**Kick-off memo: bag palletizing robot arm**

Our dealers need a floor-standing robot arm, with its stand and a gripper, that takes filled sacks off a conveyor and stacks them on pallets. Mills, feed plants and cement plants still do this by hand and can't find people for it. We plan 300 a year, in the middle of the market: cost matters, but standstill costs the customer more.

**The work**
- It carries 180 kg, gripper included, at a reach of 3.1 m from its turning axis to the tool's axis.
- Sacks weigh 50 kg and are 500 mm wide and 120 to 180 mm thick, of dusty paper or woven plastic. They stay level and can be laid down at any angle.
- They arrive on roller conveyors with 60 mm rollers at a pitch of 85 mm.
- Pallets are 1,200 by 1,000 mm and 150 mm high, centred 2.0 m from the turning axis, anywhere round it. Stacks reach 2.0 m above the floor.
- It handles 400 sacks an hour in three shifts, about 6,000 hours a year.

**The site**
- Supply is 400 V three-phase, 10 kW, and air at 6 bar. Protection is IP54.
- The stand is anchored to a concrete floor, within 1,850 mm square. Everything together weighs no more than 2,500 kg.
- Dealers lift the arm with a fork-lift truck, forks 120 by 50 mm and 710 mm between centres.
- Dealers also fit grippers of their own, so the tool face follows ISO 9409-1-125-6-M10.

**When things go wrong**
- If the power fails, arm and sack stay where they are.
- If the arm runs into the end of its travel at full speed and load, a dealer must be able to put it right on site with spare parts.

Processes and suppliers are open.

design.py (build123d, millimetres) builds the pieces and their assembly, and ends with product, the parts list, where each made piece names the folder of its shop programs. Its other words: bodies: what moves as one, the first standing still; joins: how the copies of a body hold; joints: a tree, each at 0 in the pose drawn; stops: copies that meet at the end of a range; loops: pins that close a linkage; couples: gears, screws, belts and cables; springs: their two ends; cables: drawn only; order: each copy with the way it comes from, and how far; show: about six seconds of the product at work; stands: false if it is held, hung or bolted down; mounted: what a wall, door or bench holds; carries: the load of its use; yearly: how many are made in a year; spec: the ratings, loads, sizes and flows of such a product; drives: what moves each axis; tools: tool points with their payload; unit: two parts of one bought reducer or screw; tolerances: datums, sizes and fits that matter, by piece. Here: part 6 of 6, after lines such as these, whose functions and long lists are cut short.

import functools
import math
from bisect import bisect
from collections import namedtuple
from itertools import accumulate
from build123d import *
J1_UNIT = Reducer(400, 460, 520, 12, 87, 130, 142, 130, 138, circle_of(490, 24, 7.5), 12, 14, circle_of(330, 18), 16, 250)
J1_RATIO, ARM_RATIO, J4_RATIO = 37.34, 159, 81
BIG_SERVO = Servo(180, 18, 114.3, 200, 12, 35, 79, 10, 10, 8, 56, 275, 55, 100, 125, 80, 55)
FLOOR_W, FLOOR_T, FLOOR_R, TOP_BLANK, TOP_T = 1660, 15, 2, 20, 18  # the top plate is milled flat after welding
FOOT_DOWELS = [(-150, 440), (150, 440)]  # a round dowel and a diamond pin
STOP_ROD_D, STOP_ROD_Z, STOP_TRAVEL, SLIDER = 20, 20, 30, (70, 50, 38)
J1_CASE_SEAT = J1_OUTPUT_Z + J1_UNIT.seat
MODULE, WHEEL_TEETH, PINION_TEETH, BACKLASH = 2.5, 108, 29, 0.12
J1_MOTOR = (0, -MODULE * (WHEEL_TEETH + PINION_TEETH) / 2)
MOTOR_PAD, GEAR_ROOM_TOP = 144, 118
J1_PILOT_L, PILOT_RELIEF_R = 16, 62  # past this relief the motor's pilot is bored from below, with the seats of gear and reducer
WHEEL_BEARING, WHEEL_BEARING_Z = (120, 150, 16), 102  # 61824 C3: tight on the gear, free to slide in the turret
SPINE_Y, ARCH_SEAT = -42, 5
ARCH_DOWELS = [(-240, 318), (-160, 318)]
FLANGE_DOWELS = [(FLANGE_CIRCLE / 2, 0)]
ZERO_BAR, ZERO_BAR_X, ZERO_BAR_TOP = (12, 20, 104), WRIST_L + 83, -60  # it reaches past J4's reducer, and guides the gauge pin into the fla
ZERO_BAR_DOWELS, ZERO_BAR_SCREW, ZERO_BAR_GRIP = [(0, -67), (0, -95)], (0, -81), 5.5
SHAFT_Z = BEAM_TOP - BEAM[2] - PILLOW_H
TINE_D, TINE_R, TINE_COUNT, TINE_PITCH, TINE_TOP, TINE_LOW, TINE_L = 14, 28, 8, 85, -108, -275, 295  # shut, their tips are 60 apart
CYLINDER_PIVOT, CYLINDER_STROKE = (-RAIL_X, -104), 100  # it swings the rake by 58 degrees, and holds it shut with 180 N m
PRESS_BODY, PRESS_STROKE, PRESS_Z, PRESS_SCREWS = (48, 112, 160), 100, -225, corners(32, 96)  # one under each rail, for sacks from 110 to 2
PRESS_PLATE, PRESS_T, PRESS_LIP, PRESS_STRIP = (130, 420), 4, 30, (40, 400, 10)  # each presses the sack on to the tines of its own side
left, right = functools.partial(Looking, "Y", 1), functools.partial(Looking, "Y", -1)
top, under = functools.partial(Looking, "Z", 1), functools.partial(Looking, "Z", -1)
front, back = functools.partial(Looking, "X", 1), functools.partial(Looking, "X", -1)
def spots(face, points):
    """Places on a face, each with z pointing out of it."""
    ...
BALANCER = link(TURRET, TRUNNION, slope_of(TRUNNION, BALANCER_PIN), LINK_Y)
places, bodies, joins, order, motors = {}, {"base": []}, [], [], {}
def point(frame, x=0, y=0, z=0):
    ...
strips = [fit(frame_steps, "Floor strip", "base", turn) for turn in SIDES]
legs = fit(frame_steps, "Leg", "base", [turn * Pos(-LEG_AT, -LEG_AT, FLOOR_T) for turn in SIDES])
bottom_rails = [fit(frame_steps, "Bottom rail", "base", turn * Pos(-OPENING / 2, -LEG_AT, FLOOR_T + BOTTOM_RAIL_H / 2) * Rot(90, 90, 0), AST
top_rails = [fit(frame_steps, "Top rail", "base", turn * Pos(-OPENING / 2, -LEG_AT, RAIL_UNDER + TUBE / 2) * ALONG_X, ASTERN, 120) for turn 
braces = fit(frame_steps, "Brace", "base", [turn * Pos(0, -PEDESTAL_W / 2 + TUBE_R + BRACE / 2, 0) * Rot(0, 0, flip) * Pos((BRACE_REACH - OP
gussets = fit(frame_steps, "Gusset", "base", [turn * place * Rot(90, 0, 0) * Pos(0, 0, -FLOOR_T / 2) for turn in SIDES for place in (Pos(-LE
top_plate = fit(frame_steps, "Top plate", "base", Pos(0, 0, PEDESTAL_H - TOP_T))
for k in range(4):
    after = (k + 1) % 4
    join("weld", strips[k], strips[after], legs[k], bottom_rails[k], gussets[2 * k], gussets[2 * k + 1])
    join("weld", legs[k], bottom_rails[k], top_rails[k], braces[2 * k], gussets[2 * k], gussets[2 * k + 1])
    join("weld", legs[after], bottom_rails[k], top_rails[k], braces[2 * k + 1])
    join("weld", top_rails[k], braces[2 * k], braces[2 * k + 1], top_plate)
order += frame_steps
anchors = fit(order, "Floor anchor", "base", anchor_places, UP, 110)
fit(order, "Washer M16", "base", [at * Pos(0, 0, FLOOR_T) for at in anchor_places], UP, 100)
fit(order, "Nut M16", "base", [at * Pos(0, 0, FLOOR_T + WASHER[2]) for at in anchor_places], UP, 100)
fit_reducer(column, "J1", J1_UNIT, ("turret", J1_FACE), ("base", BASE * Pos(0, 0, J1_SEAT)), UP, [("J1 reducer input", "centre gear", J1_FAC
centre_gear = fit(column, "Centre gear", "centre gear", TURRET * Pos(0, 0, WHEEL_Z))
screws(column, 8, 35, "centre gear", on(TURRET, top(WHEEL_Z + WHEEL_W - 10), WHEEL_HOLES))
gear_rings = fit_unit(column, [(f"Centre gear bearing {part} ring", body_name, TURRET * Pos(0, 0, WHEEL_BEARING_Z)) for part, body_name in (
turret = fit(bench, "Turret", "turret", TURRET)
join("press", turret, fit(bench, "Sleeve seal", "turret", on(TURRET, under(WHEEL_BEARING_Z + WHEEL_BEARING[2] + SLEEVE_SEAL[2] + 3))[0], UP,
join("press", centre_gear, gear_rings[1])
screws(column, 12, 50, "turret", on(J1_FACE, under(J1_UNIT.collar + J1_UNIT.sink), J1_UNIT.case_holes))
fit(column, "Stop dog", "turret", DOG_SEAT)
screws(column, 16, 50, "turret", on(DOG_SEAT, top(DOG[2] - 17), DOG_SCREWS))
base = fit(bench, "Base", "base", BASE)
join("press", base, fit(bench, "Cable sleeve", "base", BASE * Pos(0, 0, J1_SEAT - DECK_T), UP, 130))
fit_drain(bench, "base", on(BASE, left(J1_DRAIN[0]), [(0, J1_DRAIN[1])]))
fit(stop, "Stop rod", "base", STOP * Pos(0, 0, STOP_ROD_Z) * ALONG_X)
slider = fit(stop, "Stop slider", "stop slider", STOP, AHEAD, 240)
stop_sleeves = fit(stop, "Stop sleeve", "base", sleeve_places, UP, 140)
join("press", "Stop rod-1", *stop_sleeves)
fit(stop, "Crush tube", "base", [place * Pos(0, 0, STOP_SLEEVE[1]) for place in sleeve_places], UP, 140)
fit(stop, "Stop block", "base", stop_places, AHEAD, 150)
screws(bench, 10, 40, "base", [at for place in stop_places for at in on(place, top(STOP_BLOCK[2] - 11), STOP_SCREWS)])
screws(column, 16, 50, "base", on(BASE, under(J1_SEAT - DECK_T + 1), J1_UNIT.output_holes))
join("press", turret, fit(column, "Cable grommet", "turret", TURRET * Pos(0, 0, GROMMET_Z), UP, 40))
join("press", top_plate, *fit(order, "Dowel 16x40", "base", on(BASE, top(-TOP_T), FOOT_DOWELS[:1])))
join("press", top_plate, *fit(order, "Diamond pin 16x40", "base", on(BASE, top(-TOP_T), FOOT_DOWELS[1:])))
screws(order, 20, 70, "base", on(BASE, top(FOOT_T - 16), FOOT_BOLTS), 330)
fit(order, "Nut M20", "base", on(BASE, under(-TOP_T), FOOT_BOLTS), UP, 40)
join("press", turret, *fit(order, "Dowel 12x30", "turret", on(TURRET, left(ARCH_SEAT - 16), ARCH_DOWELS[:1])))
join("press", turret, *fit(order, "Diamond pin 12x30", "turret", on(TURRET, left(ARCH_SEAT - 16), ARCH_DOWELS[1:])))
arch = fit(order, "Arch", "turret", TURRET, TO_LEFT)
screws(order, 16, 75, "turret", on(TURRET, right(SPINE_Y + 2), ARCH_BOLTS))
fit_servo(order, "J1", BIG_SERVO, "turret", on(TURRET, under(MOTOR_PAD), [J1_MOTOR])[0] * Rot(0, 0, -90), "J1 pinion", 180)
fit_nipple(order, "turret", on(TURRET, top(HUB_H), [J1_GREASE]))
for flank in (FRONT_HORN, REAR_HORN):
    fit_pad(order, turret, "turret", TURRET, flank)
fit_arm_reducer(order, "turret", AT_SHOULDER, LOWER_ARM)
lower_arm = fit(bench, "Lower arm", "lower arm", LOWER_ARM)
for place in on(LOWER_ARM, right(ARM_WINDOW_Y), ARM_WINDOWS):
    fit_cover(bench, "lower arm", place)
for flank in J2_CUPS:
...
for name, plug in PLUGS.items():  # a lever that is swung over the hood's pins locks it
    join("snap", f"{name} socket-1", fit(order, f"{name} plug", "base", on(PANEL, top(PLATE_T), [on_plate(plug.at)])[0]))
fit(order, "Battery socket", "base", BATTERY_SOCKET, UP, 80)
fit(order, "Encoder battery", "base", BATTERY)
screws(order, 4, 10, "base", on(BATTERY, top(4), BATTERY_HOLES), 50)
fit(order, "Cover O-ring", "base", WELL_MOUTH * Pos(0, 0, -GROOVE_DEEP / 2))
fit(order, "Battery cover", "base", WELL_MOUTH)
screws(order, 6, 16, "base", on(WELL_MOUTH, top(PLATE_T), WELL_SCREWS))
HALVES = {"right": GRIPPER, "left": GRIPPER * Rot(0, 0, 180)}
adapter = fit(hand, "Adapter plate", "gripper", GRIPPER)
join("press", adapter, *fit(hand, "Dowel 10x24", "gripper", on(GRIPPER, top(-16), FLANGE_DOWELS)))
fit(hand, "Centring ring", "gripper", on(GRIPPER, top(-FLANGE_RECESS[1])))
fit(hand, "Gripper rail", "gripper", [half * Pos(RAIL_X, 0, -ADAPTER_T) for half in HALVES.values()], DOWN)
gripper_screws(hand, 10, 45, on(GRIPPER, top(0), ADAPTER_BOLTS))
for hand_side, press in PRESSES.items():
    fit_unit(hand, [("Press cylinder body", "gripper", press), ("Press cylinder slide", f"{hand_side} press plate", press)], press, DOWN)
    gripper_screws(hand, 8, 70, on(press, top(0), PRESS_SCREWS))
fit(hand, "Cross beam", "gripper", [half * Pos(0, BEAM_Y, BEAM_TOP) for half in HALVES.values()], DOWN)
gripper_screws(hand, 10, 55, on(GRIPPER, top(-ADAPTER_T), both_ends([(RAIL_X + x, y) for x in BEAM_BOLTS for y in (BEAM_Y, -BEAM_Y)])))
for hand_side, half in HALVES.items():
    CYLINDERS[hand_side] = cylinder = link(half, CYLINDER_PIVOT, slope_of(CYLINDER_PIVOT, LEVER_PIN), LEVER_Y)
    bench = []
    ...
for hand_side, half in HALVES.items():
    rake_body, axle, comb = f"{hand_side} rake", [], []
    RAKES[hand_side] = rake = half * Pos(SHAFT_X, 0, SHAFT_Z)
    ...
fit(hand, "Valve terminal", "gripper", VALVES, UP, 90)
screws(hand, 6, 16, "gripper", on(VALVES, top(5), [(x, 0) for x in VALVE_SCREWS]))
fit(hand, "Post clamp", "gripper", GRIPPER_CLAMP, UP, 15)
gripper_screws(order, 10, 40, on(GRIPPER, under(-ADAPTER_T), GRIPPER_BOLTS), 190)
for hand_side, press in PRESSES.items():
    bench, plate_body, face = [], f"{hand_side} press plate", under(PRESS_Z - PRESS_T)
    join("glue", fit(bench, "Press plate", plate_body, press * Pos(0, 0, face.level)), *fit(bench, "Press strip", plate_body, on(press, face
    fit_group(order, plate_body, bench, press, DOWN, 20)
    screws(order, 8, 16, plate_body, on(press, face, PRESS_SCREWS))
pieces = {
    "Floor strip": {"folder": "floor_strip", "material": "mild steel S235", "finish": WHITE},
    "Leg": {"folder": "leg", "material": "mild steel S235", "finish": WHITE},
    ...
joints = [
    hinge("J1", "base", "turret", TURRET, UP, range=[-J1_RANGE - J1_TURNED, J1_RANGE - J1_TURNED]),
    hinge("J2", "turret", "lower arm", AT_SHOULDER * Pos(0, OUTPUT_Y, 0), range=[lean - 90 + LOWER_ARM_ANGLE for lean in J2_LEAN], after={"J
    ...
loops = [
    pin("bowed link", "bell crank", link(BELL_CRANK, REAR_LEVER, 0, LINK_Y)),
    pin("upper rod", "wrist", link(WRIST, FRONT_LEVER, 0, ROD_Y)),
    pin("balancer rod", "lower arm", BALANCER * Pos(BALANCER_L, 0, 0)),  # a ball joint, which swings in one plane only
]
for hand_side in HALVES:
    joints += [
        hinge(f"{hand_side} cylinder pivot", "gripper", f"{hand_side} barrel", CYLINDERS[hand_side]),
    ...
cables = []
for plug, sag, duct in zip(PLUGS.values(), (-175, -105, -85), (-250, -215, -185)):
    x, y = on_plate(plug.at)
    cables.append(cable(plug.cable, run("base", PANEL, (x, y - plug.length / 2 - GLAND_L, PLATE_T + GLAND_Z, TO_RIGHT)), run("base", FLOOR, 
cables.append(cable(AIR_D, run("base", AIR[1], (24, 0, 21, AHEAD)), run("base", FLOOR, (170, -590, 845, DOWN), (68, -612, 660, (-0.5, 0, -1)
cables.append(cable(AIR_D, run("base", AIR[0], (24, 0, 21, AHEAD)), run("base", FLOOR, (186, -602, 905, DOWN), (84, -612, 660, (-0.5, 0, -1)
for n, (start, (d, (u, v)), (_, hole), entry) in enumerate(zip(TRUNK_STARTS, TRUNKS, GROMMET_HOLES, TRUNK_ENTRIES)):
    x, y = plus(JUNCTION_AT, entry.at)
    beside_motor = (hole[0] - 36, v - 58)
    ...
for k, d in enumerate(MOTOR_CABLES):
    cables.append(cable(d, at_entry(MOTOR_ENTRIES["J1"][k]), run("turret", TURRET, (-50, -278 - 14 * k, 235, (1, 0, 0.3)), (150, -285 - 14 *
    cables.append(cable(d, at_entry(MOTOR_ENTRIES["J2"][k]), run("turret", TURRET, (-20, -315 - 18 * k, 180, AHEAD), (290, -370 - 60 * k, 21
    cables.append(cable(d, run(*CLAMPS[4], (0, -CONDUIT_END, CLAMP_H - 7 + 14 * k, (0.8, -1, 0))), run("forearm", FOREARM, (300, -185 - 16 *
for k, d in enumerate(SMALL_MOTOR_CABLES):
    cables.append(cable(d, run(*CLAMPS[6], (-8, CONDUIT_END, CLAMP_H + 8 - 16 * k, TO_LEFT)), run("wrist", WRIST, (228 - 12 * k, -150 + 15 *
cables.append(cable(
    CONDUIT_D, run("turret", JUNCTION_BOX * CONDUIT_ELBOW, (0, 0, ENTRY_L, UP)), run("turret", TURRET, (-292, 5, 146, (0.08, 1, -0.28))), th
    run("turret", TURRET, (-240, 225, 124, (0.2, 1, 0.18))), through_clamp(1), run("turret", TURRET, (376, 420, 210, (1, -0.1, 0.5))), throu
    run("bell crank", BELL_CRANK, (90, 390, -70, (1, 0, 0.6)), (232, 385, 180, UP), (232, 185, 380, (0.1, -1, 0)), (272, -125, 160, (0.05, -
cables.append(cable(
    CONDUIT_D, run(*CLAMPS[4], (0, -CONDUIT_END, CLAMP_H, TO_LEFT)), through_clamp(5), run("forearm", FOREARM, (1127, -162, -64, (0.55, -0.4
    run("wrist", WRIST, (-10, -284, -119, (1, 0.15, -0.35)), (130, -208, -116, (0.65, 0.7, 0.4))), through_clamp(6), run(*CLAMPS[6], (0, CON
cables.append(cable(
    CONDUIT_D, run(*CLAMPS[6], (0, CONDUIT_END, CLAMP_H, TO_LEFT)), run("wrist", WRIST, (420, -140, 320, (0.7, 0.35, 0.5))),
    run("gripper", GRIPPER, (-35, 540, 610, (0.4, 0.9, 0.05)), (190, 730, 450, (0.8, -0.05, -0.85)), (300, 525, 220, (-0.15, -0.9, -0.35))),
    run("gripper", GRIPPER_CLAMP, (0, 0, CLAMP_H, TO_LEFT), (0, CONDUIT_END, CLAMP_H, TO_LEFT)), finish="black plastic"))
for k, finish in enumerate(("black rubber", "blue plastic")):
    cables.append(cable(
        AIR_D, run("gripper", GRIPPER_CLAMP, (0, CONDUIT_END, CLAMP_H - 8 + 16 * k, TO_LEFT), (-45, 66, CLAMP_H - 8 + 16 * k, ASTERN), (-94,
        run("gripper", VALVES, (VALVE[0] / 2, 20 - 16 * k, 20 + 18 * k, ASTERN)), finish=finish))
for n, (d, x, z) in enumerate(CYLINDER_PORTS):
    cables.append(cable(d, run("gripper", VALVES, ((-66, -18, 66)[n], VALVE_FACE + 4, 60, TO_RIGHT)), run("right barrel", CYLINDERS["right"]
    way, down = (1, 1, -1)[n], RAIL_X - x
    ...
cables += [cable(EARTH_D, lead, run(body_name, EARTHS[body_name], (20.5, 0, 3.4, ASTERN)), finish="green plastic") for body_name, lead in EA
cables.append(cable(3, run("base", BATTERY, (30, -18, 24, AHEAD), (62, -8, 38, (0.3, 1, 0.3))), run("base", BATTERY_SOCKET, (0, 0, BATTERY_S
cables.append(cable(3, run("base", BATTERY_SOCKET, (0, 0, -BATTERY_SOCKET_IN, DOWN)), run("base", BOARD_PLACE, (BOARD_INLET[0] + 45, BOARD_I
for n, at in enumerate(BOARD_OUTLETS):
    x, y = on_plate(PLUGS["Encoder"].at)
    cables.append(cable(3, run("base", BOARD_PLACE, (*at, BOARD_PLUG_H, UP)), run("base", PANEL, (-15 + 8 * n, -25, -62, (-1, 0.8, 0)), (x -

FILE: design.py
def dowel_holes(face, points, d, position=0.02):
    return {"general": "ISO 2768-mK", "features": [{"at": point(spot, z=-5), "d": d, "size": "H7", "position": position} for spot in spots(face, points)]}


# The seats of centre gear and motor lie within 0.05 of their places from the reducer's pilot, which keeps J1's backlash at 0.17 to 0.31.
TURRET_TOLERANCES = dowel_holes(left(ARCH_SEAT), ARCH_DOWELS, 12, position=0.06)
TURRET_TOLERANCES["datums"] = [[J1_UNIT.flange / 2 - 5, 0, J1_CASE_SEAT], [J1_UNIT.body / 2, 0, J1_CASE_SEAT + J1_PILOT_L / 2]]
TURRET_TOLERANCES["features"] += [
    {"at": [0, 0, WHEEL_BEARING_Z + WHEEL_BEARING[2] / 2], "d": WHEEL_BEARING[1], "size": "H7", "position": 0.1},
    {"at": [*J1_MOTOR, MOTOR_PAD - 5], "d": BIG_SERVO.pilot, "size": "H7", "position": 0.1}]
SACK_H, SACK_WEIGHT = 130, 490
ON_SACK = PRESS_Z - PRESS_T - PRESS_STRIP[2] - (SHAFT_Z + TINE_LOW + TINE_D / 2 + SACK_H)
product = {
    "name": "Four-axis bag palletizing robot arm, 180 kg, 3.1 m",
    "yearly": 300,
    "pieces": pieces,

    "bodies": bodies,
    "joins": joins,
    "joints": joints,
    "loops": loops,
    "stops": [{"joint": "J1 stop", "at": way * STOP_TRAVEL, "between": [slider, stop_sleeve]} for way, stop_sleeve in zip((1, -1), stop_sleeves)],
    "couples": [
        {"follows": "centre gear", "drive": "J1", "ratio": -J1_RATIO, "between": ["J1 reducer input-1", "J1 reducer output-1"], "unit": True},
        {"follows": "J1 rotor", "drive": "centre gear", "ratio": -WHEEL_TEETH / PINION_TEETH, "between": ["J1 pinion-1", centre_gear]},
        {"follows": "J2 rotor", "drive": "J2", "ratio": ARM_RATIO, "between": ["Arm reducer input gear-1", "Arm reducer output-1"], "unit": True},
        {"follows": "J3 rotor", "drive": "J3", "ratio": -ARM_RATIO, "between": ["Arm reducer input gear-2", "Arm reducer output-2"], "unit": True},
        {"follows": "J4 rotor", "drive": "J4", "ratio": J4_RATIO, "between": ["J4 reducer input gear-1", "J4 reducer output-1"], "unit": True},
    ],
    "springs": [{"copy": name, "from": ["balancer rod", point(BALANCER, x0)], "to": ["balancer", point(BALANCER, x1)]} for name, (x0, x1) in springs.items()],
    # Motor torque times ratio times an efficiency of 0.85, or the reducer's rating where that is less; a rake cylinder pulls so at
    # 5 and 6 bar. The balancer takes up to 5.1 kN m off J2, which then holds 4.3 kN m at most with the full payload.
    "drives": [
        {"joint": "J1", "by": ["Large servo stator-1", "Large servo rotor-1"], "rated": 4100, "peak": 10400, "speed": 129, "brake": True},
        {"joint": "J2", "by": ["Large servo stator-2", "Large servo rotor-2"], "rated": 4700, "peak": 11800, "speed": 113, "brake": True},
        {"joint": "J3", "by": ["Large servo stator-3", "Large servo rotor-3"], "rated": 4700, "peak": 11800, "speed": 113, "brake": True},
        {"joint": "J4", "by": ["Small servo stator-1", "Small servo rotor-1"], "rated": 410, "peak": 1000, "speed": 350, "brake": True},
        *[{"joint": f"{hand_side} cylinder", "by": [f"Rake cylinder barrel-{k}", f"Rake cylinder rod-{k}"], "rated": 1400, "peak": 1680, "speed": 200} for k, hand_side in enumerate(HALVES, 1)],
        *[{"joint": f"{hand_side} press", "by": [f"Press cylinder body-{k}", f"Press cylinder slide-{k}"], "rated": 400, "peak": 483, "speed": 300} for k, hand_side in enumerate(HALVES, 1)],
    ],
    "tools": [{"on": flange, "at": point(TOOL), "payload_kg": 180}],
    "carries": [{"on": [name for hand_side in HALVES for name in bodies[f"{hand_side} rake"] if name.startswith("Tine")], "newtons": SACK_WEIGHT}],
    "cables": cables,
    "order": order,
    "show": [
        {"move": {"right press": ON_SACK, "left press": ON_SACK}, "seconds": 0.3},
        {"move": {"J2": -36, "J3": 12}, "seconds": 1},
        {"move": {"J1": 70, "J4": 110, "J2": -50, "J3": 24}, "seconds": 1.3},
        {"move": {"J2": -36, "J3": 28}, "seconds": 0.7},
        {"move": {"right cylinder": CYLINDER_STROKE, "left cylinder": CYLINDER_STROKE, "right press": PRESS_STROKE, "left press": PRESS_STROKE}, "seconds": 0.5},
        {"move": {"J2": -50, "J3": 20, "right press": 0, "left press": 0}, "seconds": 0.6},
        {"move": {"J1": 0, "J4": 0, "J2": -24, "J3": 7}, "seconds": 1.1},
        {"move": {"J2": 0, "J3": 0}, "seconds": 0.7},
        {"move": {"right cylinder": 0, "left cylinder": 0}, "seconds": 0.5},
    ],
    "tolerances": {
        "Tool flange": dowel_holes(under(0), FLANGE_DOWELS, 10),
        "Adapter plate": dowel_holes(top(0), FLANGE_DOWELS, 10),
        "Top plate": dowel_holes(top(TOP_T), FOOT_DOWELS, 16, position=0.04),
        "Base": dowel_holes(under(0), FOOT_DOWELS, 16, position=0.06),
        "Turret": TURRET_TOLERANCES,
        "Arch": dowel_holes(right(ARCH_SEAT), ARCH_DOWELS, 12),
        "Wrist housing": dowel_holes(front(ZERO_BAR_X), ZERO_BAR_DOWELS, 6),
        "Zero bar": dowel_holes(back(0), ZERO_BAR_DOWELS, 6),
    },
    "stands": False,
    "mounted": strips + anchors,
    "spec": {
        "grams": 1300000 + 650000 + 80000,
        "volts": 400,
        "watts": 10000,
        "ip": 54,
    },
}
